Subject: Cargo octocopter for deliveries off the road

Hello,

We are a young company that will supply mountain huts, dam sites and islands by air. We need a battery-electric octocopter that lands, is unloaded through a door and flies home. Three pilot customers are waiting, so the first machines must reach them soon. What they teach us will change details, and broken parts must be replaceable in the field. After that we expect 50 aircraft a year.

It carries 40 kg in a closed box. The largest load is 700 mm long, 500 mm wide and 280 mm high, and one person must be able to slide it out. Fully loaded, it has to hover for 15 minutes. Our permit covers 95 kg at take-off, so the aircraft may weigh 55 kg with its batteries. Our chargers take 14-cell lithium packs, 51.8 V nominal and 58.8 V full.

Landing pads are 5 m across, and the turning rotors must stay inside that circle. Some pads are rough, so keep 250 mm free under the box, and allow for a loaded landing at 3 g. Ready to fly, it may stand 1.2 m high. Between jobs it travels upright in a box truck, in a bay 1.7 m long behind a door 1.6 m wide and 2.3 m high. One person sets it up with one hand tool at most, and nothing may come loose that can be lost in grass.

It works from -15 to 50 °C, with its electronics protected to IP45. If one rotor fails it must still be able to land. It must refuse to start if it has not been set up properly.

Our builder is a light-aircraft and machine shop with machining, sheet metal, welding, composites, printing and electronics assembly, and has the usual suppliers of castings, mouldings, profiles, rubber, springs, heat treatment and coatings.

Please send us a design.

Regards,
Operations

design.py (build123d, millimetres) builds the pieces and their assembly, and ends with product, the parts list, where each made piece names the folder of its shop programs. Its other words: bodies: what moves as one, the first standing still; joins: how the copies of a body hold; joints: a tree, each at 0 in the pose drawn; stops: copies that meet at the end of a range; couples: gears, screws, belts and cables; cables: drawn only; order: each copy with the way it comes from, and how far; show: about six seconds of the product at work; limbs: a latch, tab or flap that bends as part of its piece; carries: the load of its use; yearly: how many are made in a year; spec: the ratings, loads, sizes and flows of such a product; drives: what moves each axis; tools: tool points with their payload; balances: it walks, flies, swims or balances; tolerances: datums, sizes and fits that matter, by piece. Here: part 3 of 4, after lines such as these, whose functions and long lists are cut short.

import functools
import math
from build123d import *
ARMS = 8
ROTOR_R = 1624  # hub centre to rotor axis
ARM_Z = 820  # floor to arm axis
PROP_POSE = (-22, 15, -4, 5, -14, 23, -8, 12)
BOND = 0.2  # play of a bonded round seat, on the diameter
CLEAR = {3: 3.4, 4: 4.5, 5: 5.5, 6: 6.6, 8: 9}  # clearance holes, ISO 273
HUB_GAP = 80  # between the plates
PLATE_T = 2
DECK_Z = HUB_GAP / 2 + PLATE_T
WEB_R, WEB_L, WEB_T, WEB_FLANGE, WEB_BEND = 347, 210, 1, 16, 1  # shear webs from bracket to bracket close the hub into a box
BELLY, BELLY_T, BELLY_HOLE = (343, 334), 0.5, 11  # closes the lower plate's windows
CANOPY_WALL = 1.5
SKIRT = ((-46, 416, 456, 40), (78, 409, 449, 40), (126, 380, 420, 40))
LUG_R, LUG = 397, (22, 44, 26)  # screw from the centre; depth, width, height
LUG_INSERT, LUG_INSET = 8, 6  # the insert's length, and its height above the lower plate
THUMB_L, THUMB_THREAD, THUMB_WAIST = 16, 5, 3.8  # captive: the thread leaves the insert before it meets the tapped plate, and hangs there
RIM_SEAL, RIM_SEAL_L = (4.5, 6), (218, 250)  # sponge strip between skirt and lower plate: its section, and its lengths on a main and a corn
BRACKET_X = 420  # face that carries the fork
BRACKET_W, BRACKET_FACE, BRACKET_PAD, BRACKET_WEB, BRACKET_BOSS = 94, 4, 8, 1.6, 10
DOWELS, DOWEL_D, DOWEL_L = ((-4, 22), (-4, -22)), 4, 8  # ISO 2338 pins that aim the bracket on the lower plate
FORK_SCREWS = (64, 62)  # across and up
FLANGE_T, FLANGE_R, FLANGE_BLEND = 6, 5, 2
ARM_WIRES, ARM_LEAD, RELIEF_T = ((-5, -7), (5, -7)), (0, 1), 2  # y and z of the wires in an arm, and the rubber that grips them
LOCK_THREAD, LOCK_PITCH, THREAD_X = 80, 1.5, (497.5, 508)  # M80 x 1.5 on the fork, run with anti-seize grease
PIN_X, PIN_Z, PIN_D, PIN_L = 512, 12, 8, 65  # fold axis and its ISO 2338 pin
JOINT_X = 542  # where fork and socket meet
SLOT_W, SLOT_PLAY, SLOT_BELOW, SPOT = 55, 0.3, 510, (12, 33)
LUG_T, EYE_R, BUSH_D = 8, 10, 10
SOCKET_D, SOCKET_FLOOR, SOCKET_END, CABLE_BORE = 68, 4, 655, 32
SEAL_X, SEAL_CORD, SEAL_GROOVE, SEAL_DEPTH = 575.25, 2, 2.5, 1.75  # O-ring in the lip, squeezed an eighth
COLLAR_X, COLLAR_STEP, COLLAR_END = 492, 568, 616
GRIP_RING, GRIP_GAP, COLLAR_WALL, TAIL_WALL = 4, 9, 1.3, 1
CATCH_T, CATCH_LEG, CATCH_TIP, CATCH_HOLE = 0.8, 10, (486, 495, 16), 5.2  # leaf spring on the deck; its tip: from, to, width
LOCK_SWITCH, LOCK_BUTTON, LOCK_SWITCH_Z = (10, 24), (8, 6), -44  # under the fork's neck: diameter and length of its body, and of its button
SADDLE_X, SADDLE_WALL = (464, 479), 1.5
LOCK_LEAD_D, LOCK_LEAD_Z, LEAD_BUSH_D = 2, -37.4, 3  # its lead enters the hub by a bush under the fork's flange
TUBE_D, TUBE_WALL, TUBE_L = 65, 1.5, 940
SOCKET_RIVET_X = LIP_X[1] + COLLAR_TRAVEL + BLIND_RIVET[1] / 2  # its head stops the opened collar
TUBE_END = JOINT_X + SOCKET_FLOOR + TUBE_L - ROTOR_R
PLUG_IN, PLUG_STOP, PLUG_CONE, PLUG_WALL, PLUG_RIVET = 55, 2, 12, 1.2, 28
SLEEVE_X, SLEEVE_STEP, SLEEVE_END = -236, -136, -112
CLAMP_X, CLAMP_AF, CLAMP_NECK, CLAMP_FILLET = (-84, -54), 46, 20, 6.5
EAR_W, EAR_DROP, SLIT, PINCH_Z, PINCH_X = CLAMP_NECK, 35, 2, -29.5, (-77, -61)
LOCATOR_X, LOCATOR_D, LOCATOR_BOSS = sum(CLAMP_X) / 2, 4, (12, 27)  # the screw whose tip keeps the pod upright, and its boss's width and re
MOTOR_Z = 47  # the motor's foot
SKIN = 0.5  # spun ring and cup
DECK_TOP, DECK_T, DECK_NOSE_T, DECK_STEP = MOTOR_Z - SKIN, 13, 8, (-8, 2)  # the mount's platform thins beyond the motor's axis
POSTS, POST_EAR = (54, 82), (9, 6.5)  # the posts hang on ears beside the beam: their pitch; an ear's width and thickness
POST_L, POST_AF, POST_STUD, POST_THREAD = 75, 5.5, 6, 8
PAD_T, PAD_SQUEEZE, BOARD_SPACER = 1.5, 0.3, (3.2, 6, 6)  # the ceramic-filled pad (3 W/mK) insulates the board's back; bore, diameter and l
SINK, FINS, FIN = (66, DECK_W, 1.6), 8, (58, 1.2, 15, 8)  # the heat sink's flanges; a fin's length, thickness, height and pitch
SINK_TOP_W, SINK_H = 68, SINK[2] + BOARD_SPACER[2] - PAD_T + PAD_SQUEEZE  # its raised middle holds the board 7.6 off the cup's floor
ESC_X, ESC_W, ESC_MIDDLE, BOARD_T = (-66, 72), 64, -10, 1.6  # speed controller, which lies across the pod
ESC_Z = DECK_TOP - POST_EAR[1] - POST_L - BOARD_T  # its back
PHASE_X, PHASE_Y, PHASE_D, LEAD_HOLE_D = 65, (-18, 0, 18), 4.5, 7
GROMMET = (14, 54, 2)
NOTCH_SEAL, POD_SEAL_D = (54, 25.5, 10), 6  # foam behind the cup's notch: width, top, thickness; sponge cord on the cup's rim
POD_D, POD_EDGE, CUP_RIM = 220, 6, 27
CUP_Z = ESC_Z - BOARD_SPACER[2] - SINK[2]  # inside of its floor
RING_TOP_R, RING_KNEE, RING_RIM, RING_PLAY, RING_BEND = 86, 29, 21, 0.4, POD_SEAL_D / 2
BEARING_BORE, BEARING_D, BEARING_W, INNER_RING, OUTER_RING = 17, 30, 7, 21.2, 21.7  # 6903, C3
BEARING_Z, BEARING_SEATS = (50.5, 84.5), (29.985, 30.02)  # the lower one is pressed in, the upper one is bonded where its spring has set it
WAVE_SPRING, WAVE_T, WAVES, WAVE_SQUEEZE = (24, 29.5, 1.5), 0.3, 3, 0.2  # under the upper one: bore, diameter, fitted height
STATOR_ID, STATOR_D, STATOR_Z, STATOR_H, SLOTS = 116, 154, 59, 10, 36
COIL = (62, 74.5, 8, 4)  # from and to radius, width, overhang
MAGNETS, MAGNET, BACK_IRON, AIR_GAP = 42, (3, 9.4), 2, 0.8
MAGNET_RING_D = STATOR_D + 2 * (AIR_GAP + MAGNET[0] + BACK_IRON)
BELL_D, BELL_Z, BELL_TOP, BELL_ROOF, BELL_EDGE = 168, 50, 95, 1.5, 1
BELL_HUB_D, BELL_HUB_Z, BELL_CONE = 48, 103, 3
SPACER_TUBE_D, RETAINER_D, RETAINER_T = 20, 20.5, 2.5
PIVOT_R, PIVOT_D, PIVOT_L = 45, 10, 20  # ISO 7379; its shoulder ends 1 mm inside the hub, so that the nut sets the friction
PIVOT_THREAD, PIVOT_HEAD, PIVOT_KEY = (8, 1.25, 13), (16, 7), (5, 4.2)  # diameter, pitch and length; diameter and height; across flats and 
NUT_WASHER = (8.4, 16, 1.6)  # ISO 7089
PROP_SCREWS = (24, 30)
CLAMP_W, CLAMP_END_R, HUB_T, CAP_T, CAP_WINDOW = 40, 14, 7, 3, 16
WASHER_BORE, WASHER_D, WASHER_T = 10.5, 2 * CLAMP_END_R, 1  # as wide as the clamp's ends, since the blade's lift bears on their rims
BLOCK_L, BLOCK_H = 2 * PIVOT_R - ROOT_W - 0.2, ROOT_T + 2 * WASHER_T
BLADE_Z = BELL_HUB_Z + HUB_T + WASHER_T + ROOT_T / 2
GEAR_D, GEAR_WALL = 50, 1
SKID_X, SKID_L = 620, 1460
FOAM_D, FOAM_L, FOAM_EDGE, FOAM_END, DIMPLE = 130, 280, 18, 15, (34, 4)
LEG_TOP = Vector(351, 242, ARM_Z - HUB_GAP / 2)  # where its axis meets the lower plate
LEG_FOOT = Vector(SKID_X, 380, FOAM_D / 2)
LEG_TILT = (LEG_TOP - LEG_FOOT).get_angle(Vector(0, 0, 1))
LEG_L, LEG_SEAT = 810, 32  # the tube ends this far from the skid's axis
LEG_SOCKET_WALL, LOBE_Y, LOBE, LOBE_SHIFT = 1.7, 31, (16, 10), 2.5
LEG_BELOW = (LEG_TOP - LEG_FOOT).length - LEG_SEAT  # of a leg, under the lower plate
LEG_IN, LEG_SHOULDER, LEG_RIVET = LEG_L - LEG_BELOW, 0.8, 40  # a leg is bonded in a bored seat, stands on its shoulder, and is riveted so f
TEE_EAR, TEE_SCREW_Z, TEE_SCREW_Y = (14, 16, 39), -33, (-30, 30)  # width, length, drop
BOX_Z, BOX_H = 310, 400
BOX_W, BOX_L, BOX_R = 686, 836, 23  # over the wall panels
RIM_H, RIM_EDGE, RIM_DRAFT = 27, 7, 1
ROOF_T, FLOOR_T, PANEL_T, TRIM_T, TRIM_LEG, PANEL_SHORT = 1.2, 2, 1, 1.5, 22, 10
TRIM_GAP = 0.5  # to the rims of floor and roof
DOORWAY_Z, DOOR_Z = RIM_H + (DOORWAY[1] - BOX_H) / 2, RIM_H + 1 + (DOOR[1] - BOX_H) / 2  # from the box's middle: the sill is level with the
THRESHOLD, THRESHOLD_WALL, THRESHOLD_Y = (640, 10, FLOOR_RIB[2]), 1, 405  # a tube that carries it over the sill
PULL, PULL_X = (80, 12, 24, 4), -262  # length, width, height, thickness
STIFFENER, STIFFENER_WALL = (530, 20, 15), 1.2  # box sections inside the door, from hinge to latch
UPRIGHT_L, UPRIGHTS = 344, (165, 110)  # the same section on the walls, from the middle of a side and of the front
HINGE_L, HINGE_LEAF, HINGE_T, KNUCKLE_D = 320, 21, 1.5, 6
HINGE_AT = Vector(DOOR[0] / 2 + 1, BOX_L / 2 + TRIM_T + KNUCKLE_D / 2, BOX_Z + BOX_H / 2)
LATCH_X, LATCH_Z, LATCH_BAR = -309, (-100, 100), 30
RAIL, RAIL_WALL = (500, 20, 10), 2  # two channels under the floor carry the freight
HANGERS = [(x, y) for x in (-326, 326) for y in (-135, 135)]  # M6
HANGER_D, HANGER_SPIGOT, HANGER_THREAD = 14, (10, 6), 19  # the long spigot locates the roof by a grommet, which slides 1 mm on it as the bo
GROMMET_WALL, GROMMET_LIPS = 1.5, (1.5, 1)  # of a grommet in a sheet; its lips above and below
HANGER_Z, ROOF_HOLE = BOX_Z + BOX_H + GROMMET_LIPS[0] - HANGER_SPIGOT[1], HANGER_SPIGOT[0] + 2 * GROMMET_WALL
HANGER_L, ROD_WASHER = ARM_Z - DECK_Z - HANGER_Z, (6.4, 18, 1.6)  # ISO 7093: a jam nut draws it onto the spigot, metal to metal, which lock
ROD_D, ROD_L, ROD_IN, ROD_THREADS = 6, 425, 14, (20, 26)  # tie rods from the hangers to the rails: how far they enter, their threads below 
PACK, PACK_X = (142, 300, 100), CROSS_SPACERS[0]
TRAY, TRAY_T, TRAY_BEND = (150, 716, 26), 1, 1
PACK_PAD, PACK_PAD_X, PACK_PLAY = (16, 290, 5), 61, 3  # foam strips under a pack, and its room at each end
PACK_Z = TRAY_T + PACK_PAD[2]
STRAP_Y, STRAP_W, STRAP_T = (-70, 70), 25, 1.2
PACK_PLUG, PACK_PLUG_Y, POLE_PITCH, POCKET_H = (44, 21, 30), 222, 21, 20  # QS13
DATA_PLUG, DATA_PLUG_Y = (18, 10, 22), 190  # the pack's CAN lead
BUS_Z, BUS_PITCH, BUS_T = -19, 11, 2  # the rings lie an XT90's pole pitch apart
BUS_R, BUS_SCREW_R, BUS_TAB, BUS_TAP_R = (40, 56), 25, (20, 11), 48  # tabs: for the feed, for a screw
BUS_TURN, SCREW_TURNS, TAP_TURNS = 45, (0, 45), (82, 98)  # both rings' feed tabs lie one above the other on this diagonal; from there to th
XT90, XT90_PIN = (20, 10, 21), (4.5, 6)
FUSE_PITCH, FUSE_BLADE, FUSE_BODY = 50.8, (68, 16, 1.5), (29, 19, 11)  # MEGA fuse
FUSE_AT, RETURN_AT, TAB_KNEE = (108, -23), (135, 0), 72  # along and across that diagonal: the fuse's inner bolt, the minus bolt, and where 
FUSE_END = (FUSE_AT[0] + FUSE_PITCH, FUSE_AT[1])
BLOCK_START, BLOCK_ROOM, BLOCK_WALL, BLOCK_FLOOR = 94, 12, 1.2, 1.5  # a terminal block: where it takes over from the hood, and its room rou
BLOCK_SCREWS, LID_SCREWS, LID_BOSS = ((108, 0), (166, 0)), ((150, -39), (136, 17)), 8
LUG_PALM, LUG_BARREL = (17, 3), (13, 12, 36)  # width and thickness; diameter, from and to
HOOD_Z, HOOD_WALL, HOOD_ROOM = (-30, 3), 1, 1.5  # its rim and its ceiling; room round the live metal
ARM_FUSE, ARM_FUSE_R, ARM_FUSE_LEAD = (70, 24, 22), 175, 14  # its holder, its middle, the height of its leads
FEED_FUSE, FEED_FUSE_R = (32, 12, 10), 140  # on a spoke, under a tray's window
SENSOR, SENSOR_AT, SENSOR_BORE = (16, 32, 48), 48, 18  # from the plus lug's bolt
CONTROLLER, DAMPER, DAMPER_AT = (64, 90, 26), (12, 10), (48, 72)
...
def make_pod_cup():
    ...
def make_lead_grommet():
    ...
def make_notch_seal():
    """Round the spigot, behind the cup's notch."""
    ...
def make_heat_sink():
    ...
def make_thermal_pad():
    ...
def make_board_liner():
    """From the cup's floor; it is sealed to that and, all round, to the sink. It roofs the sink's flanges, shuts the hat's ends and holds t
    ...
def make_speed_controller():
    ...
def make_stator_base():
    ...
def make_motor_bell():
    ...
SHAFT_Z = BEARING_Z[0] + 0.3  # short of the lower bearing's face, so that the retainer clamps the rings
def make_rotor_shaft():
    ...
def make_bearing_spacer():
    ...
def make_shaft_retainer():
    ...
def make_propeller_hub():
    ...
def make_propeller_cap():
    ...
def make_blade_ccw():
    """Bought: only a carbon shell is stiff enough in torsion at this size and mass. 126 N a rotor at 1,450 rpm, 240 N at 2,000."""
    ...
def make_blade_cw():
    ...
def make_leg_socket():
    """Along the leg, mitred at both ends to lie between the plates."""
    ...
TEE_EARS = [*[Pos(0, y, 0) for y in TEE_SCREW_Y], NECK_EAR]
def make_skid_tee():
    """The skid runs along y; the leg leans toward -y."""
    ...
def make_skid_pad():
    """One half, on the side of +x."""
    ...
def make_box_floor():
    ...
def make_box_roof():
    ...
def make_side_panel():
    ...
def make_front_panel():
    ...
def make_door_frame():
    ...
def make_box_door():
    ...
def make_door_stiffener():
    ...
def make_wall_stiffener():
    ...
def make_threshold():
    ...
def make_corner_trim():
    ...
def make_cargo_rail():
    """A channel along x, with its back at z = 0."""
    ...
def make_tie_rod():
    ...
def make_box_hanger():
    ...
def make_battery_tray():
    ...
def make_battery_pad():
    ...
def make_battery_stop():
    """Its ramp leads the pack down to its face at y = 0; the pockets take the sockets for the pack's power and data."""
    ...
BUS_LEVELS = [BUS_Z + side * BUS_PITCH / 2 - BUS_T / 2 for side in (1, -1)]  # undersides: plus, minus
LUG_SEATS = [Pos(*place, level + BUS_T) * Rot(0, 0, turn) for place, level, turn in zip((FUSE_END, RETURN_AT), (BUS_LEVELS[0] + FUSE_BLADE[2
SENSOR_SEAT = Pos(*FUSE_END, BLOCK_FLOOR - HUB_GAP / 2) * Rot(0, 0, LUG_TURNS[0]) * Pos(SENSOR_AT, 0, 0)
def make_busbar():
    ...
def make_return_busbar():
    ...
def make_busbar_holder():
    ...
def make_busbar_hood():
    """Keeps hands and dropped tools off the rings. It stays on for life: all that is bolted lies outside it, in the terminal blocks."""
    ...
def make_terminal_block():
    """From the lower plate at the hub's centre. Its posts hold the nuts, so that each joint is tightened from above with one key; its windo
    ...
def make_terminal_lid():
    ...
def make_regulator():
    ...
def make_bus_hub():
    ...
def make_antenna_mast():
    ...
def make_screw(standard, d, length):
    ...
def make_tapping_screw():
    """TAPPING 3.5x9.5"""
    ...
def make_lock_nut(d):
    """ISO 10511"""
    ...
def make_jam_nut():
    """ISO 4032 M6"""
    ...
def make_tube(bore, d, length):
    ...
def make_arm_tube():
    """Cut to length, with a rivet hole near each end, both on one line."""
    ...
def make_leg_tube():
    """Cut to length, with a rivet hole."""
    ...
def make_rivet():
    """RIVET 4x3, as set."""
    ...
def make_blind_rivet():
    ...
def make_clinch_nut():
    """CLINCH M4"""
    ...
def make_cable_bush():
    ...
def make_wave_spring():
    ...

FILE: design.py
def make_pod_seal():
    """Lies in the ring's knee."""
    (r0, z0), (r, z) = RING_LINE[1:3]
    below = RING_BEND * math.tan(math.atan2(r - r0, z0 - z) / 2)
    with BuildPart() as seal:
        with Locations((0, 0, z - below)):
            Torus(r - RING_BEND, POD_SEAL_D / 2)
    return seal.part


def make_rim_seal(length):
    with BuildPart() as seal:
        Box(RIM_SEAL[0], length, RIM_SEAL[1], align=(Align.MAX, Align.CENTER, Align.MIN))
    return seal.part


def make_door_pull():
    length, width, height, thickness = PULL
    with BuildPart() as pull:
        with BuildSketch(Plane.YZ):
            RectangleRounded(length, 2 * height, 2 * thickness)
            RectangleRounded(length - 4 * thickness, 2 * (height - thickness), thickness, mode=Mode.SUBTRACT)
            split(bisect_by=Plane.ZX)
        extrude(amount=width / 2, both=True)
    return pull.part


def make_insert():
    with BuildPart() as insert:
        Cylinder(3, LUG_INSERT, align=TOP)
        Hole(2.5)
    return insert.part


def make_pin(d, length):
    with BuildPart() as pin:
        Cylinder(d / 2, length, align=BOTTOM)
        chamfer(pin.edges().filter_by(GeomType.CIRCLE), d / 10)
    return pin.part


def make_o_ring():
    with BuildPart() as ring:
        Torus((SOCKET_D + SEAL_CORD) / 2, SEAL_CORD / 2)
    return ring.part


def make_pivot_screw():
    """ISO 7379, shoulder 10 f9, thread M8."""
    r, tip, shoulder = PIVOT_THREAD[0] / 2, -PIVOT_L - PIVOT_THREAD[2], PIVOT_D / 2 - 0.02
    head, top = PIVOT_HEAD[0] / 2, PIVOT_HEAD[1]
    with BuildPart() as screw:
        revolve(half_section([(tip, r - 0.6), (tip + 0.6, r), (-PIVOT_L, r), (-PIVOT_L, shoulder), (0, shoulder), (0, head), (top - 0.5, head), (top, head - 0.5)], [(tip, 0), (top, 0)]))
        with BuildSketch(Plane.XY.offset(top)):
            RegularPolygon(PIVOT_KEY[0] / 2, 6, major_radius=False)
        extrude(amount=-PIVOT_KEY[1], mode=Mode.SUBTRACT)
    return screw.part


def make_thumb_screw():
    """Captive: waisted between its head and its short thread."""
    with BuildPart() as screw:
        waist, start = THUMB_WAIST / 2, THUMB_THREAD - THUMB_L
        revolve(half_section([(-THUMB_L, 2), (0.5 - THUMB_L, 2.5), (start, 2.5), (start, waist), (0, waist), (0, 5), (7.5, 5), (7.5, 10), (11.5, 10)], [(-THUMB_L, 0), (11.5, 0)]))
    return screw.part


def make_pod_post():
    with BuildPart() as post:
        with BuildSketch():
            RegularPolygon(POST_AF / 2, 6, major_radius=False)
        extrude(amount=POST_L)
        Cylinder(1.5, POST_L + POST_STUD, align=BOTTOM)
        Cylinder(1.5, POST_THREAD, align=BOTTOM, mode=Mode.SUBTRACT)
    return post.part


def make_stator():
    start, end, width, overhang = COIL
    with BuildPart() as stator:
        Cylinder(STATOR_D / 2, STATOR_H, align=BOTTOM)
        Cylinder(STATOR_ID / 2, STATOR_H, align=BOTTOM, mode=Mode.SUBTRACT)
        with Locations((0, 0, STATOR_H / 2)):
            with PolarLocations((start + end) / 2, SLOTS):
                Box(end - start, width, STATOR_H + 2 * overhang)
    return stator.part


def make_magnet_ring():
    with BuildPart() as ring:
        with BuildSketch():
            with PolarLocations(MAGNET_RING_D / 2 - BACK_IRON - MAGNET[0] / 2 + 0.25, MAGNETS):
                Rectangle(MAGNET[0] + 0.5, MAGNET[1])
            add(make_tube(MAGNET_RING_D - 2 * BACK_IRON, MAGNET_RING_D, 1).faces().sort_by(Axis.Z)[0])
        extrude(amount=STATOR_H + 2, dir=(0, 0, 1))
    return ring.part


def make_case(size, screws=()):
    """A cased unit, with M3 holes in its underside."""
    with BuildPart() as case:
        with BuildSketch():
            RectangleRounded(*size[:2], 2)
        extrude(amount=size[2])
        if screws:
            with Locations(*screws):
                Cylinder(1.5, 7, align=BOTTOM, mode=Mode.SUBTRACT)
    return case.part


def make_damper():
    with BuildPart() as damper:
        Cylinder(DAMPER[0] / 2, DAMPER[1], align=BOTTOM)
        Cylinder(1.5, DAMPER[1] + 6, align=BOTTOM)
        Cylinder(1.5, 5, align=BOTTOM, mode=Mode.SUBTRACT)
    return damper.part


def make_receiver():
    with BuildPart() as puck:
        Cylinder(RECEIVER[0] / 2, RECEIVER[1], align=BOTTOM)
        fillet(puck.edges().sort_by(Axis.Z)[-1], 6)
    return puck.part


def make_xt90(pins):
    """Standing on edge, along x."""
    with BuildPart() as plug:
        Box(*XT90, align=(Align.MIN, Align.CENTER, Align.CENTER))
        if pins:
            with Locations(*[(-XT90_PIN[1] / 2, 0, side * BUS_PITCH / 2) for side in (-1, 1)]):
                Cylinder(XT90_PIN[0] / 2, XT90_PIN[1], rotation=(0, 90, 0))
    return plug.part


def make_cable_lug():
    (width, thickness), (d, start, end) = LUG_PALM, LUG_BARREL
    with BuildPart() as lug:
        with BuildSketch():
            with Locations((start / 2, 0)):
                SlotCenterToCenter(start / 2 + 2, width)
            Circle(width / 2)
        extrude(amount=thickness)
        with Locations(((start + end) / 2, 0, d / 2)):
            Cylinder(d / 2, end - start, rotation=(0, 90, 0))
        Cylinder(CLEAR[8] / 2, thickness, align=BOTTOM, mode=Mode.SUBTRACT)
    return lug.part


def make_fuse():
    """From the hole at one end."""
    with BuildPart() as fuse:
        with Locations((FUSE_PITCH / 2, 0)):
            Box(*FUSE_BLADE, align=BOTTOM)
            Box(*FUSE_BODY, align=BOTTOM)
        with Locations((0, 0), (FUSE_PITCH, 0)):
            Hole(CLEAR[8] / 2)
    return fuse.part


def make_current_sensor():
    with BuildPart() as sensor:
        Box(*SENSOR, align=BOTTOM)
        with Locations((0, 0, BUS_LEVELS[0] + BUS_T + FUSE_BLADE[2] + LUG_BARREL[0] / 2 + HUB_GAP / 2 - BLOCK_FLOOR)):
            Cylinder(SENSOR_BORE / 2, SENSOR[0], rotation=(0, 90, 0), mode=Mode.SUBTRACT)
    return sensor.part


def make_strap():
    """Taut round the tray and the pack."""
    height = PACK_Z + PACK[2]
    side = [(TRAY[0] / 2, 0), (TRAY[0] / 2, TRAY[2]), (PACK[0] / 2, height)]
    inside = Polygon(*side, *[(-x, z) for x, z in side[::-1]], align=None)
    with BuildPart() as strap:
        with BuildSketch(Plane.XZ):
            add(inside)
            offset(amount=STRAP_T)
            add(inside, mode=Mode.SUBTRACT)
            with Locations((0, height)):
                Rectangle(36, 7, align=(Align.CENTER, Align.MIN))  # cam buckle
        extrude(amount=STRAP_W / 2, both=True)
    return strap.part


def make_safety_switch():
    with BuildPart() as switch:
        Cylinder(SWITCH[0] / 2, SWITCH[1], align=BOTTOM)
        Cylinder(SWITCH_BUSH[0] / 2, SWITCH_BUSH[1], align=TOP)
        Cylinder(2.5, SWITCH_BUSH[1] + 3, align=TOP)
    return switch.part


def make_lock_switch():
    """From the face of its pressed button."""
    with BuildPart() as switch:
        Cylinder(LOCK_BUTTON[0] / 2, LOCK_BUTTON[1], align=TOP)
        with Locations((0, 0, -LOCK_BUTTON[1])):
            Cylinder(LOCK_SWITCH[0] / 2, LOCK_SWITCH[1], align=TOP)
    return switch.part


def make_switch_nut():
    """ISO 4035"""
    with BuildPart() as nut:
        with BuildSketch():
            RegularPolygon(6.5, 6, major_radius=False)
            Circle(SWITCH_BUSH[0] / 2, mode=Mode.SUBTRACT)
        extrude(amount=4)
    return nut.part


def make_hinge_leaf(side):
    """About the knuckle's axis: the fixed leaf (side 1) has the pin, the door's leaf (-1) the middle knuckle."""
    r, third = KNUCKLE_D / 2, HINGE_L / 3
    with BuildPart() as leaf:
        with Locations((side * HINGE_LEAF / 2, HINGE_T / 2 - r, 0)):
            Box(HINGE_LEAF, HINGE_T, HINGE_L)
        Cylinder(r + 0.2, HINGE_L, mode=Mode.SUBTRACT)
        for z, length in ((-third, third), (third, third)) if side > 0 else ((0, third - 0.4),):
            with Locations((0, 0, z)):
                Cylinder(r, length)
            with Locations((side * r, HINGE_T / 2 - r, z)):
                Box(2 * r, HINGE_T, length)
        Cylinder(1.5 if side > 0 else 1.55, HINGE_L, mode=Mode.ADD if side > 0 else Mode.SUBTRACT)
    return leaf.part


def make_plate_grommet(width, length=0, sheet=PLATE_T):
    """For a round or oblong hole, from the sheet's top."""
    above, below = GROMMET_LIPS
    with BuildPart() as grommet:
        for z, grow, height in ((0, 1.5, above), (-sheet, 0, sheet), (-sheet - below, 0.5, below)):
            with BuildSketch(Plane.XY.offset(z)):
                for radius, mode in ((width / 2 + grow, Mode.ADD), (width / 2 - GROMMET_WALL, Mode.SUBTRACT)):
                    if length:
                        SlotCenterToCenter(length - width, 2 * radius, rotation=90, mode=mode)
                    else:
                        Circle(radius, mode=mode)
            extrude(amount=height)
    return grommet.part


def make_latch_base():
    with BuildPart() as base:
        Box(18, 30, 3, align=BOTTOM)
        revolve(half_section([(3, 3), (9.2, 3), (9.2, 5), (11, 5)], [(3, 0), (11, 0)]))
    return base.part


def make_latch_bar():
    with BuildPart() as bar:
        with BuildSketch(Plane.XY.offset(3.1)):
            with Locations((LATCH_BAR / 2 - 4, 0)):
                SlotCenterToCenter(LATCH_BAR + 8, 14)
            Circle(3.05, mode=Mode.SUBTRACT)
        extrude(amount=6)
        with Locations((LATCH_BAR, 0, 0)):
            Cylinder(5, 4, align=BOTTOM)  # the nose that holds the door
    return bar.part


# ================================================================ places
HUB = Pos(0, 0, ARM_Z)
ROOTS = [HUB * Rot(0, 0, angle) for angle in ARM_ANGLES]
PODS = [root * Pos(ROTOR_R, 0, 0) for root in ROOTS]
ROTORS = [pod * Rot(0, 0, 90 + pose) for pod, pose in zip(PODS, PROP_POSE)]
PIVOTS = [rotor * Rot(0, 0, half) * Pos(PIVOT_R, 0, 0) for rotor in ROTORS for half in (0, 180)]
SPINS = [1 - 2 * (k % 2) for k in range(ARMS)]  # 1: anticlockwise from above
FLIP, ALONG_X, TOWARD_Y, FROM_Y = Rot(180, 0, 0), Rot(0, 90, 0), Rot(-90, 0, 0), Rot(90, 0, 0)
SIDES = [Rot(0, 0, 0), Rot(0, 0, 180)]
LEG_SOCKETS = [Pos(0, 0, LEG_TOP.Z) * seat * Rot(0, -LEG_TILT, 0) for seat in LEG_SEATS]

TEES = [Pos(sx * LEG_FOOT.X, sy * LEG_FOOT.Y, LEG_FOOT.Z) * Rot(0, -sx * math.degrees(math.atan2(LEG_FOOT.X - LEG_TOP.X, LEG_TOP.Z - LEG_FOOT.Z)), 0) * Rot(0, 0, 90 - 90 * sy) for sx, sy in QUARTERS]
LEGS = [socket * Pos(0, 0, -LEG_BELOW) for socket in LEG_SOCKETS]
LEG_RIVETS = [socket * Pos((GEAR_D + BOND) / 2 + LEG_SOCKET_WALL, 0, LEG_RIVET) * ALONG_X for socket in LEG_SOCKETS]
PADS = [Pos(sx * SKID_X, sy * (SKID_L / 2 + FOAM_END - FOAM_L), LEG_FOOT.Z) * Rot(-90 * sy, 0, 0) * Rot(0, 0, half) for sx, sy in QUARTERS for half in (90, 270)]
WEBS = [HUB * Rot(0, 0, angle) for angle in WEB_ANGLES]
SKIRT_LEAN = math.degrees(math.atan2(SKIRT[0][1] - SKIRT[1][1], SKIRT[1][0] - SKIRT[0][0]))
RIM_SEALS = [[web * Pos(facet - CANOPY_WALL, 0, SKIRT[0][0]) * Rot(0, -SKIRT_LEAN, 0) for web in WEBS[k::2]] for k, facet in enumerate(SKIRT[0][1:3])]
ESCS = [pod * Rot(0, 0, 90) * Pos(-ESC_MIDDLE, 0, ESC_Z) for pod in PODS]
TRAYS = [HUB * side * Pos(PACK_X, 0, DECK_Z) for side in SIDES]
FEEDS = [HUB * side * Rot(0, 0, BUS_TURN) for side in SIDES]
BUSBARS = [FEEDS[0] * Pos(0, 0, level) for level in BUS_LEVELS]
FUSES = [feed * Pos(*FUSE_AT, BUS_LEVELS[0] + BUS_T) for feed in FEEDS]
CABLE_LUGS = [feed * seat for seat in LUG_SEATS for feed in FEEDS]  # plus, then minus
BOLTS = [(feed * Pos(*place, level + BUS_T), head, nut) for feed in FEEDS  # with the heights of head and nut
         for place, level, head, nut in ((FUSE_AT, BUS_LEVELS[0], FUSE_BLADE[2], -BUS_T), (FUSE_END, BUS_LEVELS[0], FUSE_BLADE[2] + LUG_PALM[1], 0), (RETURN_AT, BUS_LEVELS[1], LUG_PALM[1], -BUS_T))]
FEED_FUSES = [FEEDS[0] * Rot(0, 0, 90) * Pos(FEED_FUSE_R, side * (FEED_FUSE[1] + 1) / 2, -HUB_GAP / 2) for side in (-1, 1)]
DECK, BOARD_Z = HUB * Pos(0, 0, DECK_Z), STANDOFF_L - PLATE_T
MASTS = [DECK * side * Pos(MAST_X, 0, 0) for side in SIDES]
BOX = Pos(0, 0, BOX_Z + BOX_H / 2)
LATCHES = [BOX * Pos(LATCH_X, BOX_L / 2 + TRIM_T, z) * TOWARD_Y for z in LATCH_Z]
WALL_STIFFENERS = [*[BOX * side * Pos((BOX_W - STIFFENER[2]) / 2 - PANEL_T, y * UPRIGHTS[0], 0) * Rot(0, 0, 90) for side in SIDES for y in (-1, 1)],
                   *[BOX * Pos(x * UPRIGHTS[1], (STIFFENER[2] - BOX_L) / 2 + PANEL_T, 0) for x in (-1, 1)]]
ANTENNA_X = (MAST[0] + ANTENNA[0]) / 2
CAP_Z = BELL_HUB_Z + HUB_T + BLOCK_H
ON_TRAY = lambda x, y: TRAY_T * (abs(abs(x) - PACK_X) < TRAY[0] / 2 and abs(y) < TRAY[1] / 2)

if __name__ == "__main__":
    cap_screw, button_screw = functools.partial(make_screw, "ISO4762"), functools.partial(make_screw, "ISO7380")
    bracket, fork, socket, collar, plug, sleeve = make_root_bracket(), make_hinge_fork(), make_arm_socket(), make_lock_collar(), make_end_plug(), make_pod_sleeve()
    pin, bush, o_ring, arm_tube, catch = make_pin(PIN_D, PIN_L), make_tube(PIN_D + 0.04, BUSH_D, LUG_T), make_o_ring(), make_arm_tube(), make_arm_catch()
    mount, ring, cup, grommet, thermal_pad, esc, post = make_motor_mount(), make_pod_ring(), make_pod_cup(), make_lead_grommet(), make_thermal_pad(), make_speed_controller(), make_pod_post()
    sink, pod_seal, notch_seal, pod_grommet, cable_bush, blind_rivet = make_heat_sink(), make_pod_seal(), make_notch_seal(), make_pod_grommet(), make_cable_bush(), make_blind_rivet()
    base, stator, bell, magnets, shaft, bearing_spacer, retainer = make_stator_base(), make_stator(), make_motor_bell(), make_magnet_ring(), make_rotor_shaft(), make_bearing_spacer(), make_shaft_retainer()
    inner_ring, outer_ring, wave_spring = make_tube(BEARING_BORE, INNER_RING, BEARING_W), make_tube(OUTER_RING, BEARING_D, BEARING_W), make_wave_spring()
    prop_hub, prop_cap, blade_ccw, blade_cw = make_propeller_hub(), make_propeller_cap(), make_blade_ccw(), make_blade_cw()
    pivot_screw, friction_washer, tapping = make_pivot_screw(), make_tube(WASHER_BORE, WASHER_D, WASHER_T), make_tapping_screw()
    nut_m4, nut_m6, nut_m8 = map(make_lock_nut, (4, 6, 8))
    relief, dowel, battery_pad, web, rivet, clinch_nut = make_strain_relief_grommet(), make_pin(DOWEL_D, DOWEL_L), make_battery_pad(), make_shear_web(), make_rivet(), make_clinch_nut()
    saddle, lock_switch, liner, block, lid, data_plug = make_switch_saddle(), make_lock_switch(), make_board_liner(), make_terminal_block(), make_terminal_lid(), make_case(DATA_PLUG)
    roof_grommet, rod_washer, jam_nut, lead_bush = make_plate_grommet(ROOF_HOLE, sheet=ROOF_T), make_tube(*ROD_WASHER), make_jam_nut(), make_tube(LOCK_LEAD_D, LEAD_BUSH_D, 2 * BRACKET_FACE)
    board_spacer, nut_washer, stiffener, wall_stiffener, fuse = make_tube(*BOARD_SPACER), make_tube(*NUT_WASHER), make_door_stiffener(), make_wall_stiffener(), make_fuse()
    spacer, lug, insert, thumb_screw = make_hub_spacer(), make_canopy_lug(), make_insert(), make_thumb_screw()
    boot_right, boot_left, (main_seal, corner_seal) = make_arch_boot_right(), make_arch_boot_left(), map(make_rim_seal, RIM_SEAL_L)
    leg_socket, leg, tee, skid, foam = make_leg_socket(), make_leg_tube(), make_skid_tee(), make_tube(GEAR_D - 2 * GEAR_WALL, GEAR_D, SKID_L), make_skid_pad()
    side_panel, trim, rail, rod, hanger, latch_base, latch_bar = make_side_panel(), make_corner_trim(), make_cargo_rail(), make_tie_rod(), make_box_hanger(), make_latch_base(), make_latch_bar()
    tray, stop, pack, strap, pack_plug = make_battery_tray(), make_battery_stop(), make_case(PACK), make_strap(), make_case(PACK_PLUG)
    arm_socket, arm_plug, cable_lug, sensor = make_xt90(True), make_xt90(False), make_cable_lug(), make_current_sensor()
    arm_fuse, feed_fuse, plate_grommet, slot_grommet = make_case(ARM_FUSE), make_case(FEED_FUSE), make_plate_grommet(PLUG_HOLE_D), make_plate_grommet(*CABLE_SLOT[1:])
    regulator, standoff, damper, mast, receiver, antenna = make_regulator(), make_tube(3, 4.2, STANDOFF_L), make_damper(), make_antenna_mast(), make_receiver(), make_case(ANTENNA)

    assembly = Compound(children=[
        HUB * Pos(0, 0, -DECK_Z) * make_lower_plate(),  # Lower plate-1
        HUB * Pos(0, 0, HUB_GAP / 2) * make_upper_plate(),  # Upper plate-1
        *[HUB * Pos(x, y, -HUB_GAP / 2) * spacer for x, y in SPACERS],  # Hub spacer
        *[HUB * Pos(x, y, z) * turn * button_screw(5, 10) for z, turn in ((-DECK_Z, FLIP), (DECK_Z, SIDES[0])) for x, y in SPACERS],  # Spacer screw, thread lock
        *[place * Pos(WEB_R, 0, 0) * web for place in WEBS],  # Shear web
        *[HUB * Pos(x, y, -DECK_Z) * FLIP * rivet for x, y in WEB_SCREWS],  # Web rivet
        *[HUB * Pos(x, y, HUB_GAP / 2 - WEB_T) * FLIP * clinch_nut for x, y in WEB_SCREWS],  # Web nut
        *[DECK * Pos(x, y, ON_TRAY(x, y)) * button_screw(4, 8) for x, y in WEB_SCREWS],  # Web screw, thread lock
        HUB * Pos(0, 0, -DECK_Z - BELLY_T) * make_belly_cover(),  # Belly cover-1
        *[HUB * Pos(x, y, -DECK_Z) * FLIP * cap_screw(5, 10) for x, y in PLATE_SCREWS + LEG_SCREWS[0]],  # Lower plate screw, thread lock
        *[DECK * Pos(x, y, ON_TRAY(x, y) + CATCH_T * (n % 4 < 2)) * cap_screw(5, 10) for n, (x, y) in enumerate(PLATE_SCREWS)],  # Upper plate screw, thread lock
        *[DECK * Pos(x, y, 0) * cap_screw(5, 10) for x, y in LEG_SCREWS[1]],  # Leg socket screw, thread lock
        HUB * make_canopy(),  # Canopy-1
        *[HUB * Rot(0, 0, a) * Pos(LUG_R, 0, -HUB_GAP / 2) * lug for a in (0, 90, 180, 270)],  # Canopy lug
        *[HUB * Pos(x, y, LUG_INSET - HUB_GAP / 2) * FLIP * insert for x, y in LUGS],  # Lug insert
        *[HUB * Pos(x, y, -DECK_Z) * FLIP * thumb_screw for x, y in LUGS],  # Canopy thumb screw
        *[place * main_seal for place in RIM_SEALS[0]],  # Main rim seal
        *[place * corner_seal for place in RIM_SEALS[1]],  # Corner rim seal
        *[root * boot_right for root in ROOTS[::2]],  # Arch boot right
        *[root * boot_left for root in ROOTS[1::2]],  # Arch boot left
        # arm roots
        *[root * Pos(BRACKET_X, 0, 0) * bracket for root in ROOTS],  # Root bracket
        *[root * Pos(BRACKET_X + x, y, -DECK_Z) * dowel for root in ROOTS for x, y in DOWELS],  # Bracket dowel
        *[root * Pos(BRACKET_X - 2 * BRACKET_FACE, 0, LOCK_LEAD_Z) * ALONG_X * lead_bush for root in ROOTS],  # Lead bush
        *[root * Pos(BRACKET_X, 0, DECK_Z) * catch for root in ROOTS],  # Arm catch
        *[root * Pos(BRACKET_X, 0, 0) * fork for root in ROOTS],  # Hinge fork
        *[root * Pos(BRACKET_X - BRACKET_FACE, 0, 0) * Location(Plane.YZ) * relief for root in ROOTS],  # Strain relief grommet
        *[root * Pos(BRACKET_X + FLANGE_T, y, z) * ALONG_X * cap_screw(5, 14) for root in ROOTS for y, z in grid(*FORK_SCREWS)],  # Fork screw, thread lock
        *[root * Pos(PIN_X, PIN_L / 2, PIN_Z) * FROM_Y * pin for root in ROOTS],  # Hinge pin
        *[root * Pos(JOINT_X, 0, 0) * socket for root in ROOTS],  # Arm socket
        *[root * Pos(PIN_X, side * (SLOT_W - SLOT_PLAY) / 2, PIN_Z) * Rot(90 * side, 0, 0) * bush for root in ROOTS for side in (1, -1)],  # Hinge bush
        *[root * Pos(SEAL_X, 0, 0) * ALONG_X * o_ring for root in ROOTS],  # Collar O-ring
        *[root * Pos(COLLAR_X, 0, 0) * collar for root in ROOTS],  # Lock collar
        *[root * Pos(SADDLE_X[0], 0, 0) * saddle for root in ROOTS],  # Switch saddle
        *[root * Pos(COLLAR_X, 0, LOCK_SWITCH_Z) * ALONG_X * lock_switch for root in ROOTS],  # Lock switch
        *[root * Pos(JOINT_X, 0, 0) * ALONG_X * cable_bush for root in ROOTS],  # Cable bush
        *[root * Pos(JOINT_X + SOCKET_FLOOR, 0, 0) * ALONG_X * arm_tube for root in ROOTS],  # Arm tube
        *[root * Pos(x, -d / 2, 0) * FROM_Y * blind_rivet for root in ROOTS for x, d in ((SOCKET_RIVET_X, SOCKET_D), (ROTOR_R + TUBE_END - PLUG_RIVET, TUBE_D))],  # Tube rivet
        # pods
        *[pod * Pos(TUBE_END, 0, 0) * plug for pod in PODS],  # End plug
        *[pod * Pos(CLAMP_X[1] - RELIEF_T - 1, 0, 0) * Location(Plane.YZ) * pod_grommet for pod in PODS],  # Pod grommet
        *[pod * Pos(SLEEVE_X, 0, 0) * sleeve for pod in PODS],  # Pod sleeve
        *[pod * Pos(SKIN - POD_D / 2, 0, 0) * Location(Plane.YZ) * notch_seal for pod in PODS],  # Notch seal
        *[pod * mount for pod in PODS],  # Motor mount
        *[pod * Pos(x, -EAR_W / 2, PINCH_Z) * FROM_Y * cap_screw(4, 20) for pod in PODS for x in PINCH_X],  # Pinch screw, thread lock
        *[pod * Pos(LOCATOR_X, -LOCATOR_BOSS[1], 0) * FROM_Y * cap_screw(LOCATOR_D, 10) for pod in PODS],  # Locating screw, thread lock
        *[pod * Pos(0, 0, DECK_TOP) * ring for pod in PODS],  # Pod ring
        *[pod * Pos(PHASE_X, 0, DECK_TOP - GROMMET[2]) * grommet for pod in PODS],  # Lead grommet
        *[pod * Pos(0, 0, DECK_TOP) * pod_seal for pod in PODS],  # Pod seal
        *[pod * Pos(x, y, ESC_Z + BOARD_T) * post for pod in PODS for x, y in grid(*POSTS)],  # Pod post
        *[place * esc for place in ESCS],  # Speed controller
        *[pod * Pos(0, 0, CUP_Z + SINK_H) * thermal_pad for pod in PODS],  # Thermal pad
        *[pod * Pos(x, y, CUP_Z + SINK[2]) * board_spacer for pod in PODS for x, y in grid(*POSTS)],  # Board spacer
        *[pod * Pos(0, 0, CUP_Z) * liner for pod in PODS],  # Board liner
        *[pod * Pos(0, 0, CUP_Z) * sink for pod in PODS],  # Heat sink
        *[pod * Pos(0, 0, CUP_Z) * cup for pod in PODS],  # Pod cup
        *[pod * Pos(x, y, CUP_Z - SKIN) * FLIP * button_screw(3, 16) for pod in PODS for x, y in grid(*POSTS)],  # Cup screw, thread lock
        # motors
        *[pod * Pos(0, 0, MOTOR_Z) * base for pod in PODS],  # Stator base
        *[pod * Pos(x, y, DECK_TOP - (DECK_T if x < 0 else DECK_NOSE_T)) * FLIP * button_screw(5, 30) for pod in PODS for x, y in MOTOR_SCREWS],  # Motor screw, thread lock
        *[pod * Pos(0, 0, STATOR_Z) * stator for pod in PODS],  # Motor stator
        *[pod * Pos(0, 0, z) * outer_ring for pod in PODS for z in BEARING_Z],  # Bearing outer ring
        *[pod * Pos(0, 0, z) * inner_ring for pod in PODS for z in BEARING_Z],  # Bearing inner ring
        *[pod * Pos(0, 0, BEARING_Z[1] - WAVE_SPRING[2]) * wave_spring for pod in PODS],  # Bearing spring
        *[rotor * Pos(0, 0, BELL_Z) * bell for rotor in ROTORS],  # Motor bell
        *[rotor * Pos(0, 0, STATOR_Z - 1) * magnets for rotor in ROTORS],  # Motor magnet ring
        *[rotor * Pos(0, 0, SHAFT_Z) * shaft for rotor in ROTORS],  # Rotor shaft
        *[rotor * Pos(0, 0, BEARING_Z[0] + BEARING_W) * bearing_spacer for rotor in ROTORS],  # Bearing spacer
        *[rotor * Pos(0, 0, BEARING_Z[0] - RETAINER_T) * retainer for rotor in ROTORS],  # Shaft retainer
        *[rotor * Pos(0, 0, BEARING_Z[0] - RETAINER_T) * FLIP * button_screw(6, 12) for rotor in ROTORS],  # Retainer screw, thread lock
        # propellers
        *[rotor * Pos(0, 0, BELL_HUB_Z) * prop_hub for rotor in ROTORS],  # Propeller hub
        *[rotor * Pos(0, 0, CAP_Z) * prop_cap for rotor in ROTORS],  # Propeller cap
        *[rotor * Pos(x, y, CAP_Z + CAP_T) * button_screw(5, 30) for rotor in ROTORS for x, y in grid(*PROP_SCREWS)],  # Propeller screw, thread lock
        *[pivot * Pos(0, 0, BLADE_Z) * blade_ccw for n, pivot in enumerate(PIVOTS) if SPINS[n // 2] > 0],  # Propeller blade CCW
        *[pivot * Pos(0, 0, BLADE_Z) * blade_cw for n, pivot in enumerate(PIVOTS) if SPINS[n // 2] < 0],  # Propeller blade CW
        *[pivot * Pos(0, 0, z) * friction_washer for pivot in PIVOTS for z in (BELL_HUB_Z + HUB_T, CAP_Z - WASHER_T)],  # Friction washer
        *[pivot * Pos(0, 0, CAP_Z + CAP_T) * pivot_screw for pivot in PIVOTS],  # Pivot screw
        *[pivot * Pos(0, 0, BELL_HUB_Z) * FLIP * nut_washer for pivot in PIVOTS],  # Pivot washer
        *[pivot * Pos(0, 0, BELL_HUB_Z - NUT_WASHER[2]) * FLIP * nut_m8 for pivot in PIVOTS],  # Pivot nut
        # landing gear
        *[place * leg_socket for place in LEG_SOCKETS],  # Leg socket
        *[place * leg for place in LEGS],  # Leg tube
        *[place * blind_rivet for place in LEG_RIVETS],  # Leg rivet
        *[place * tee for place in TEES],  # Skid tee
        *[place * ear * Pos(TEE_EAR[0] / 2, 0, TEE_SCREW_Z) * ALONG_X * cap_screw(4, 20) for place in TEES for ear in TEE_EARS],  # Tee screw
        *[place * ear * Pos(-TEE_EAR[0] / 2, 0, TEE_SCREW_Z) * Rot(0, -90, 0) * nut_m4 for place in TEES for ear in TEE_EARS],  # Tee nut
        *[side * Pos(SKID_X, -SKID_L / 2, LEG_FOOT.Z) * TOWARD_Y * skid for side in SIDES],  # Skid tube
        *[place * foam for place in PADS],  # Skid pad
        # cargo box
        Pos(0, 0, BOX_Z) * make_box_floor(),  # Box floor-1
        Pos(0, 0, BOX_Z + BOX_H) * FLIP * make_box_roof(),  # Box roof-1
        *[BOX * side * Pos(BOX_W / 2 - PANEL_T, 0, 0) * Location(Plane.YZ) * side_panel for side in SIDES],  # Side panel
        BOX * Pos(0, PANEL_T - BOX_L / 2, 0) * FROM_Y * make_front_panel(),  # Front panel-1
        BOX * Pos(0, BOX_L / 2, 0) * FROM_Y * make_door_frame(),  # Door frame-1
        *[Pos(sx * (BOX_W / 2 - BOX_R), sy * (BOX_L / 2 - BOX_R), BOX_Z + RIM_H + TRIM_GAP) * Rot(0, 0, 90 * k) * trim for k, (sx, sy) in enumerate(QUARTERS)],  # Corner trim
        *[place * wall_stiffener for place in WALL_STIFFENERS],  # Wall stiffener
        Pos(0, THRESHOLD_Y, BOX_Z + FLOOR_T + THRESHOLD[2] / 2) * make_threshold(),  # Threshold-1
        *[Pos(x, y, BOX_Z + BOX_H) * roof_grommet for x, y in HANGERS],  # Roof grommet
        *[Pos(x, y, HANGER_Z) * hanger for x, y in HANGERS],  # Box hanger
        *[Pos(x, y, HANGER_Z) * FLIP * rod_washer for x, y in HANGERS],  # Rod washer
        *[Pos(x, y, HANGER_Z - ROD_WASHER[2]) * FLIP * jam_nut for x, y in HANGERS],  # Jam nut, thread lock
        *[HUB * Pos(x, y, -HUB_GAP / 2) * cap_screw(ROD_D, 16) for x, y in HANGERS],  # Hanger screw, thread lock
        *[Pos(x, y, HANGER_Z + ROD_IN - ROD_L) * rod for x, y in HANGERS],  # Tie rod
        *[Pos(x, 0, BOX_Z) * Rot(0, 0, 90) * FLIP * rail for x, _ in HANGERS[::2]],  # Cargo rail
        *[Pos(x, y, BOX_Z - RAIL_WALL) * FLIP * nut_m6 for x, y in HANGERS],  # Rail nut
        BOX * Pos(0, BOX_L / 2, DOOR_Z) * TOWARD_Y * make_box_door(),  # Box door-1
        *[BOX * Pos(0, (BOX_L - STIFFENER[2]) / 2, z) * ALONG_X * stiffener for z in LATCH_Z],  # Door stiffener
        BOX * Pos(PULL_X, BOX_L / 2 + TRIM_T, 0) * TOWARD_Y * make_door_pull(),  # Door pull-1
        Pos(HINGE_AT) * make_hinge_leaf(1),  # Hinge fixed leaf-1
        Pos(HINGE_AT) * make_hinge_leaf(-1),  # Hinge door leaf-1
        *[place * latch_base for place in LATCHES],  # Latch base
        *[place * latch_bar for place in LATCHES],  # Latch bar
        # batteries and distributor
        *[place * tray for place in TRAYS],  # Battery tray
        *[place * side * Pos(0, STOP_Y, TRAY_T) * stop for place in TRAYS for side in SIDES],  # Battery stop
        *[place * Pos(x, y, 0) * FLIP * tapping for place in TRAYS for x, y in STOP_SCREWS],  # Stop screw
        *[place * side * Pos(PACK_PAD_X, 0, TRAY_T) * battery_pad for place in TRAYS for side in SIDES],  # Battery pad
        *[place * Pos(0, 0, PACK_Z) * pack for place in TRAYS],  # Battery pack
        *[place * Pos(0, y, 0) * strap for place in TRAYS for y in STRAP_Y],  # Battery strap
        *[place * Pos(0, PACK_PLUG_Y, TRAY_T) * pack_plug for place in TRAYS],  # Pack socket
        *[place * Pos(0, PACK_PLUG_Y, TRAY_T + PACK_PLUG[2]) * pack_plug for place in TRAYS],  # Pack plug
        *[place * Pos(0, DATA_PLUG_Y, TRAY_T) * data_plug for place in TRAYS],  # Pack data socket
        *[place * Pos(0, DATA_PLUG_Y, TRAY_T + DATA_PLUG[2]) * data_plug for place in TRAYS],  # Pack data plug
        HUB * Pos(0, 0, -HUB_GAP / 2) * make_busbar_holder(),  # Busbar holder-1
        *[HUB * Pos(x, y, -DECK_Z) * FLIP * tapping for x, y in HOLDER_SCREWS],  # Holder screw
        BUSBARS[0] * make_busbar(),  # Busbar-1
        BUSBARS[1] * make_return_busbar(),  # Return busbar-1
        *[place * side * Pos(*polar(BUS_SCREW_R, turn), BUS_T) * tapping for place, turn in zip(BUSBARS, SCREW_TURNS) for side in SIDES],  # Busbar screw
        *[feed * Pos(0, 0, -HUB_GAP / 2) * block for feed in FEEDS],  # Terminal block
        *[HUB * Pos(x, y, -DECK_Z) * FLIP * tapping for x, y in TERMINAL_SCREWS],  # Block screw
        *[feed * Pos(0, 0, HOOD_Z[1]) * lid for feed in FEEDS],  # Terminal lid
        *[feed * Pos(x, y, HOOD_Z[1] + BLOCK_WALL) * tapping for feed in FEEDS for x, y in LID_SCREWS],  # Lid screw
        *[root * Pos(BUS_R[1], 0, BUS_Z) * arm_socket for root in ROOTS],  # Arm power socket
        *[root * Pos(BUS_R[1] + XT90[0], 0, BUS_Z) * arm_plug for root in ROOTS],  # Arm power plug
        *[root * Pos(ARM_FUSE_R, 0, -DECK_Z) * arm_fuse for root in ROOTS],  # Arm fuse
        *[place * fuse for place in FUSES],  # Main fuse
        *[place * cable_lug for place in CABLE_LUGS],  # Cable lug
        *[place * Pos(0, 0, z) * button_screw(8, 16) for place, z, _ in BOLTS],  # Lug screw
        *[place * Pos(0, 0, z) * FLIP * nut_m8 for place, _, z in BOLTS],  # Lug nut
        FEEDS[0] * make_busbar_hood(),  # Busbar hood-1
        *[HUB * Pos(x, y, HOOD_Z[1] + HOOD_WALL) * tapping for x, y in HOLDER_SCREWS],  # Hood screw
        *[place * feed_fuse for place in FEED_FUSES],  # Feed fuse
        *[feed * SENSOR_SEAT * sensor for feed in FEEDS],  # Current sensor
        # avionics
        *[DECK * Pos(x, y, 0) * damper for x, y in grid(*DAMPER_AT)],  # Damper
        DECK * Pos(0, 0, DAMPER[1]) * make_case(CONTROLLER, grid(*DAMPER_AT)),  # Flight controller-1
        DECK * Pos(0, RADIO_Y, 0) * make_case(RADIO, board_screws(RADIO)[::3]),  # Mesh radio-1
        DECK * Pos(0, CRYPTO_Y, 0) * make_case(CRYPTO, board_screws(CRYPTO)[::3]),  # Encryption module-1
        *[DECK * Pos(x, y, -PLATE_T) * FLIP * button_screw(3, 6) for x, y in grid(*DAMPER_AT) + UNIT_SCREWS],  # Unit screw, thread lock
        *[DECK * Pos(x, y, -PLATE_T) * standoff for x, y in STANDOFFS],  # Board standoff
        *[DECK * Pos(x, y, 0) * plate_grommet for x, y in FEED_HOLES + COAX_HOLES],  # Deck grommet
        *[DECK * Pos(side * CABLE_SLOT[0], BUS_BOARD_Y, 0) * slot_grommet for side in (1, -1)],  # Slot grommet
        DECK * Pos(0, BUS_BOARD_Y, BOARD_Z) * make_bus_hub(),  # Bus hub-1
        *[DECK * Pos(0, y, BOARD_Z) * regulator for y in REGULATOR_Y],  # Regulator
        *[DECK * Pos(x, y, BOARD_Z + BOARD_T) * button_screw(3, 6) for x, y in STANDOFFS],  # Board screw, thread lock
        *[place * mast for place in MASTS],  # Antenna mast

        *[DECK * Pos(x, y, -PLATE_T) * FLIP * tapping for x, y in MAST_SCREWS],  # Mast screw
        *[place * Pos(0, 0, MAST_H) * receiver for place in MASTS],  # GNSS receiver
        *[place * Pos(ANTENNA_X, 0, ANTENNA_Z) * antenna for place in MASTS],  # Link antenna
        HUB * Pos(*SWITCH_AT, -HUB_GAP / 2) * make_safety_switch(),  # Safety switch-1
        HUB * Pos(*SWITCH_AT, -DECK_Z) * FLIP * make_switch_nut(),  # Switch nut-1
    ])


# ================================================================ product
def named(piece, *numbers):
    return [f"{piece}-{n}" for n in numbers]


def of(piece, k, each=1):
    """The copies of a piece that belong to arm k, or to any other unit that has `each` of them."""
    return named(piece, *range(k * each + 1, (k + 1) * each + 1))


def point(place, x=0, y=0, z=0):
    return [round(v, 3) for v in (place * Pos(x, y, z)).position]


def way(place, x=0, y=0, z=0):
    return [round(v, 5) for v in ((place * Pos(x, y, z)).position - place.position).normalized()]


def blade_name(n):
    k = n // 2
    return f"Propeller blade {'CCW' if SPINS[k] > 0 else 'CW'}-{k // 2 * 2 + n % 2 + 1}"


def put(copies, come=None, travel=0, **more):
    step = {"put": [copies] if isinstance(copies, str) else copies}
    return {**step, "from": list(come), "travel": travel, **more} if come else {**step, **more}


def thread(male, d, pitch, start, end):
    return {"male": male, "d": d, "pitch": pitch, "from": list(start), "to": list(end)}


def made(name, material, finish, **more):
    return {name: {"folder": name.lower().replace(" ", "_"), "material": material, "finish": finish, **more}}


def bought(what, *names, **more):
    return {name: {"bought": what, **more} for name in names}


stainless = functools.partial(bought, finish="stainless steel")


UP, DOWN = (0, 0, 1), (0, 0, -1)
AL6061, AL6063, AL7075, AL5052 = "aluminium 6061-T6", "aluminium 6063-T6", "aluminium 7075-T6", "aluminium 5052-H32"
ANODISED, SHELL, BLACK, CARBON = "#1b1c1e anodised aluminium", "#2f3133 plastic", "#1c1d1f plastic", "#2a2b2c plastic"
FOAM = "#28292a foam"
MOTOR = "frameless outrunner BLDC motor 154 x 10, 36 slots, 42 poles, 55 rpm/V, 52 V, 8 N m, sensorless"
BLADES = "folding propeller blade 48 x 17.5, {}, carbon fibre on a foam core, root 40 x 9 bushed for 10 mm"
CASE_THREADS = lambda places: [thread(False, 3, 0.5, (x, y, 0), (x, y, 7)) for x, y in places]

PIECES = {
    **made("Lower plate", AL7075, ANODISED, threads=[thread(False, 5, 0.8, (x, y, 0), (x, y, PLATE_T)) for x, y in LUGS]), **made("Upper plate", AL7075, ANODISED), **made("Hub spacer", AL6061, ANODISED),
    **made("Shear web", AL5052, ANODISED), **made("Belly cover", "ASA", BLACK), **made("Arch boot right", "foam", FOAM), **made("Arch boot left", "foam", FOAM),
    **made("Canopy", "ASA", SHELL), **made("Canopy lug", "PA12", BLACK), **made("Root bracket", AL6061, ANODISED),
    **made("Hinge fork", AL7075, ANODISED, threads=[thread(True, LOCK_THREAD, LOCK_PITCH, *[(x - BRACKET_X, 0, 0) for x in THREAD_X[::-1]])]),
    **made("Strain relief grommet", "rubber EPDM", "black rubber"), **made("Battery pad", "foam", FOAM),
    **made("Lock collar", AL7075, ANODISED, threads=[thread(False, LOCK_THREAD, LOCK_PITCH, (GRIP_RING, 0, 0), (THREAD_X[1] - COLLAR_X, 0, 0))]),
    **made("Arm socket", AL7075, ANODISED), **made("Arm catch", "stainless spring steel 301", "blackened steel", flexible=True),
    **made("Pod grommet", "rubber EPDM", "black rubber"), **made("Notch seal", "foam", FOAM), **made("Heat sink", AL6063, ANODISED),
    **made("Board liner", "PA12", BLACK), **made("Switch saddle", "PA12", BLACK), **made("Terminal block", "PA12", BLACK), **made("Terminal lid", "PA12", BLACK),
    **made("End plug", AL6061, ANODISED), **made("Pod sleeve", "ASA", BLACK), **made("Motor mount", AL6061, ANODISED),
    **made("Pod ring", AL5052, "#d9925a anodised aluminium"), **made("Pod cup", AL5052, ANODISED), **made("Lead grommet", "rubber EPDM", "black rubber"),
    **made("Thermal pad", "silicone", "grey rubber"), **made("Speed controller", "FR4", "green"), **made("Regulator", "FR4", "green"), **made("Bus hub", "FR4", "green"),
    **made("Stator base", AL6061, ANODISED), **made("Motor bell", AL6061, ANODISED), **made("Rotor shaft", "stainless steel 420", "stainless steel"),
    **made("Bearing spacer", AL7075, "aluminium"), **made("Shaft retainer", "stainless steel 303", "stainless steel"),
    **made("Propeller hub", AL7075, ANODISED), **made("Propeller cap", AL7075, ANODISED),
    **made("Leg socket", AL6061, ANODISED), **made("Skid tee", "PA12", BLACK), **made("Skid pad", "foam", FOAM),
    **made("Box floor", "ASA", BLACK), **made("Box roof", "ASA", BLACK), **made("Side panel", "ASA", BLACK), **made("Front panel", "ASA", BLACK),
    **made("Door frame", "ASA", BLACK), **made("Box door", "ASA", BLACK), **made("Door stiffener", "ASA", BLACK), **made("Corner trim", "ASA", BLACK),
    **made("Wall stiffener", "ASA", BLACK), **made("Threshold", AL6063, ANODISED), **made("Cargo rail", AL6063, ANODISED),
    **made("Box hanger", AL6061, ANODISED, threads=[thread(False, ROD_D, 1, (0, 0, z), (0, 0, z + depth)) for z, depth in ((0, HANGER_THREAD), (HANGER_L, -HANGER_THREAD))]),
    **made("Tie rod", AL6061, "aluminium", threads=[thread(True, ROD_D, 1, (0, 0, z), (0, 0, z + length)) for z, length in ((0, ROD_THREADS[0]), (ROD_L, -ROD_THREADS[1]))]),
    **made("Battery tray", AL5052, ANODISED), **made("Battery stop", "PA12", BLACK),
    **made("Busbar", "copper", "tin"), **made("Return busbar", "copper", "tin"), **made("Busbar holder", "PA12", BLACK), **made("Busbar hood", "PA12", BLACK), **made("Antenna mast", "PA12", BLACK),
    **stainless("ISO4762 M5x10", "Lower plate screw, thread lock", "Upper plate screw, thread lock", "Leg socket screw, thread lock"), **stainless("ISO4762 M5x14", "Fork screw, thread lock"),
    **stainless("ISO7380 M5x10", "Spacer screw, thread lock"), **stainless("ISO7380 M4x8", "Web screw, thread lock"), **bought("CLINCH M4", "Web nut"),
    **bought("RIVET 4x3", "Web rivet", material=AL5052, finish="aluminium"), **stainless(f"ISO2338 {DOWEL_D}x{DOWEL_L}", "Bracket dowel"),
    **bought("sealed blind rivet ISO 16585 4 x 8 A2", "Tube rivet", "Leg rivet", material="stainless steel 304", finish="blackened steel", grams=1.1),  # they touch bare carbon
    **stainless("ISO4762 M4x10", "Locating screw, thread lock"), **stainless("ISO4762 M4x20", "Pinch screw, thread lock", "Tee screw"), **stainless("ISO4032 M6", "Jam nut, thread lock"),
    **stainless("ISO7380 M3x6", "Unit screw, thread lock", "Board screw, thread lock"), **stainless("ISO7380 M3x16", "Cup screw, thread lock"),
    **stainless("ISO7380 M5x30", "Motor screw, thread lock", "Propeller screw, thread lock"), **stainless("ISO7380 M6x12", "Retainer screw, thread lock"), **stainless("ISO7380 M8x16", "Lug screw"),
    **stainless("ISO4762 M6x16", "Hanger screw, thread lock"), **stainless("TAPPING 3.5x9.5", "Stop screw", "Holder screw", "Busbar screw", "Hood screw", "Block screw", "Lid screw", "Mast screw"),
    **stainless("ISO10511 M4", "Tee nut"), **stainless("ISO10511 M6", "Rail nut"), **stainless("ISO10511 M8", "Pivot nut", "Lug nut"),
    **bought(f"INSERT M5x{LUG_INSERT}", "Lug insert"), **bought(f"STANDOFF M3x{STANDOFF_L}", "Board standoff"), **stainless(f"ISO2338 {PIN_D}x{PIN_L}", "Hinge pin"),
    **bought(f"ORING {SOCKET_D}x{SEAL_CORD}", "Collar O-ring"), **bought(f"nylon cable bush for a {CABLE_BORE} mm hole", "Cable bush", material="PA6", finish=BLACK, grams=2),
    **bought("wave spring washer 24 x 29.5 x 0.3, 60 N at 1.5", "Bearing spring", material="spring steel", finish="steel", grams=0.6, flexible=True),
    **bought(f"EPDM sponge cord {POD_SEAL_D} mm", "Pod seal", material="foam", finish=FOAM, grams=3),
    **bought(f"self-adhesive EPDM sponge strip {RIM_SEAL[1]} x {RIM_SEAL[0]}", "Main rim seal", "Corner rim seal", material="foam", finish=FOAM, grams=1),
    **bought("BEARING 6903", "Bearing outer ring", "Bearing inner ring"), **stainless("ISO4035 M8x0.75", "Switch nut"),
    **bought("momentary push switch with lamp, sealed, 12 V 1 A", "Safety switch", finish="#b3241a plastic", grams=5, threads=[thread(True, SWITCH_BUSH[0], 0.75, (0, 0, 0), (0, 0, -SWITCH_BUSH[1]))]),
    **bought(f"captive knurled thumb screw M5x{THUMB_L}, {THUMB_THREAD} mm of thread behind a {THUMB_WAIST} mm waist, with nylon locking patch", "Canopy thumb screw", material="stainless steel 304", finish="stainless steel", grams=15,
             threads=[thread(True, 5, 0.8, (0, 0, THUMB_THREAD - THUMB_L), (0, 0, -THUMB_L))]),
    **bought(f"shoulder screw ISO 7379 {PIVOT_D}x{PIVOT_L} M{PIVOT_THREAD[0]}, class 012.9, zinc flake coated", "Pivot screw", material="alloy steel 42CrMo4", finish="zinc steel", grams=26,
             threads=[thread(True, *PIVOT_THREAD[:2], (0, 0, -PIVOT_L), (0, 0, -PIVOT_L - PIVOT_THREAD[2]))]),
    **bought(f"nylon washer {WASHER_BORE} x {WASHER_D} x {WASHER_T}", "Friction washer", material="PA6", finish=BLACK, grams=0.6),
    **bought("round spacer 3.2 x 6 x 6", "Board spacer", material=AL6061, finish="aluminium", grams=0.33), **stainless("ISO7089 M8", "Pivot washer"),
    **stainless("large washer ISO 7093 6.4 x 18 x 1.6", "Rod washer", material="stainless steel 304", grams=2.8),
    **bought(f"EPDM grommet, bore {HANGER_SPIGOT[0]}, for a {ROOF_HOLE:g} mm hole", "Roof grommet", material="rubber EPDM", finish="black rubber", grams=0.4),
    **bought(f"silicone cable sleeve {LOCK_LEAD_D} x {LEAD_BUSH_D} x {2 * BRACKET_FACE}", "Lead bush", material="silicone", finish="black rubber", grams=0.05),
    **bought("sealed plunger switch with lead, normally open, 12 V 0.1 A, 2 mm of overtravel", "Lock switch", finish=BLACK, grams=4),
    **bought("plain bronze bush 8 x 10 x 8", "Hinge bush", material="sintered bronze", finish="bronze", grams=1.5),
    **bought(f"hexagon spacer M3 x {POST_L}, male and female", "Pod post", material=AL6061, finish="aluminium", grams=5.2,
             threads=[thread(True, 3, 0.5, (0, 0, POST_L), (0, 0, POST_L + POST_STUD)), thread(False, 3, 0.5, (0, 0, 0), (0, 0, POST_THREAD))]),
    **bought(f"carbon fibre tube {TUBE_D} x {TUBE_WALL} x {TUBE_L}", "Arm tube", material="carbon fibre", finish=CARBON, grams=436),
    **bought(f"carbon fibre tube {GEAR_D} x {GEAR_WALL} x {LEG_L}", "Leg tube", material="carbon fibre", finish=CARBON, grams=197),
    **bought(f"carbon fibre tube {GEAR_D} x {GEAR_WALL} x {SKID_L}", "Skid tube", material="carbon fibre", finish=CARBON, grams=348),
    **bought(BLADES.format("anticlockwise"), "Propeller blade CCW", material="carbon fibre", finish=SHELL, grams=175),
    **bought(BLADES.format("clockwise"), "Propeller blade CW", material="carbon fibre", finish=SHELL, grams=175),
    **bought(MOTOR, "Motor stator", finish="copper", grams=530), **bought(MOTOR, "Motor magnet ring", finish="steel", grams=200),
    **bought("bond-on piano hinge 320 x 42", "Hinge fixed leaf", "Hinge door leaf", material="ASA", finish=BLACK, grams=16),
    **bought("bond-on turn latch with detent", "Latch base", "Latch bar", material="ASA", finish=BLACK, grams=4),
    **bought("bond-on bow handle 80", "Door pull", material="ASA", finish=BLACK, grams=8),
    **bought("LiPo battery pack 14S 51.8 V 30 Ah with protection, thermistor and cell monitor on isolated CAN", "Battery pack", finish="#27384f plastic", grams=8400),
    **bought("webbing strap 25 mm with cam buckle", "Battery strap", material="fabric", finish="#b02a1e fabric", grams=25),
    **bought("MEGA fuse 300 A 70 V, M8", "Main fuse", finish=BLACK, grams=14),
    **bought("sealed in-line holder with MIDI fuse 80 A 70 V", "Arm fuse", finish=BLACK, grams=28),
    **bought("in-line holder with mini blade fuse 3 A 80 V", "Feed fuse", finish=BLACK, grams=5),
    **bought("anti-spark connector QS13, 2 poles, 300 A", "Pack socket", "Pack plug", finish=BLACK, grams=45),
    **bought("keyed data connector, 4 poles, for CAN", "Pack data socket", "Pack data plug", finish=BLACK, grams=3),
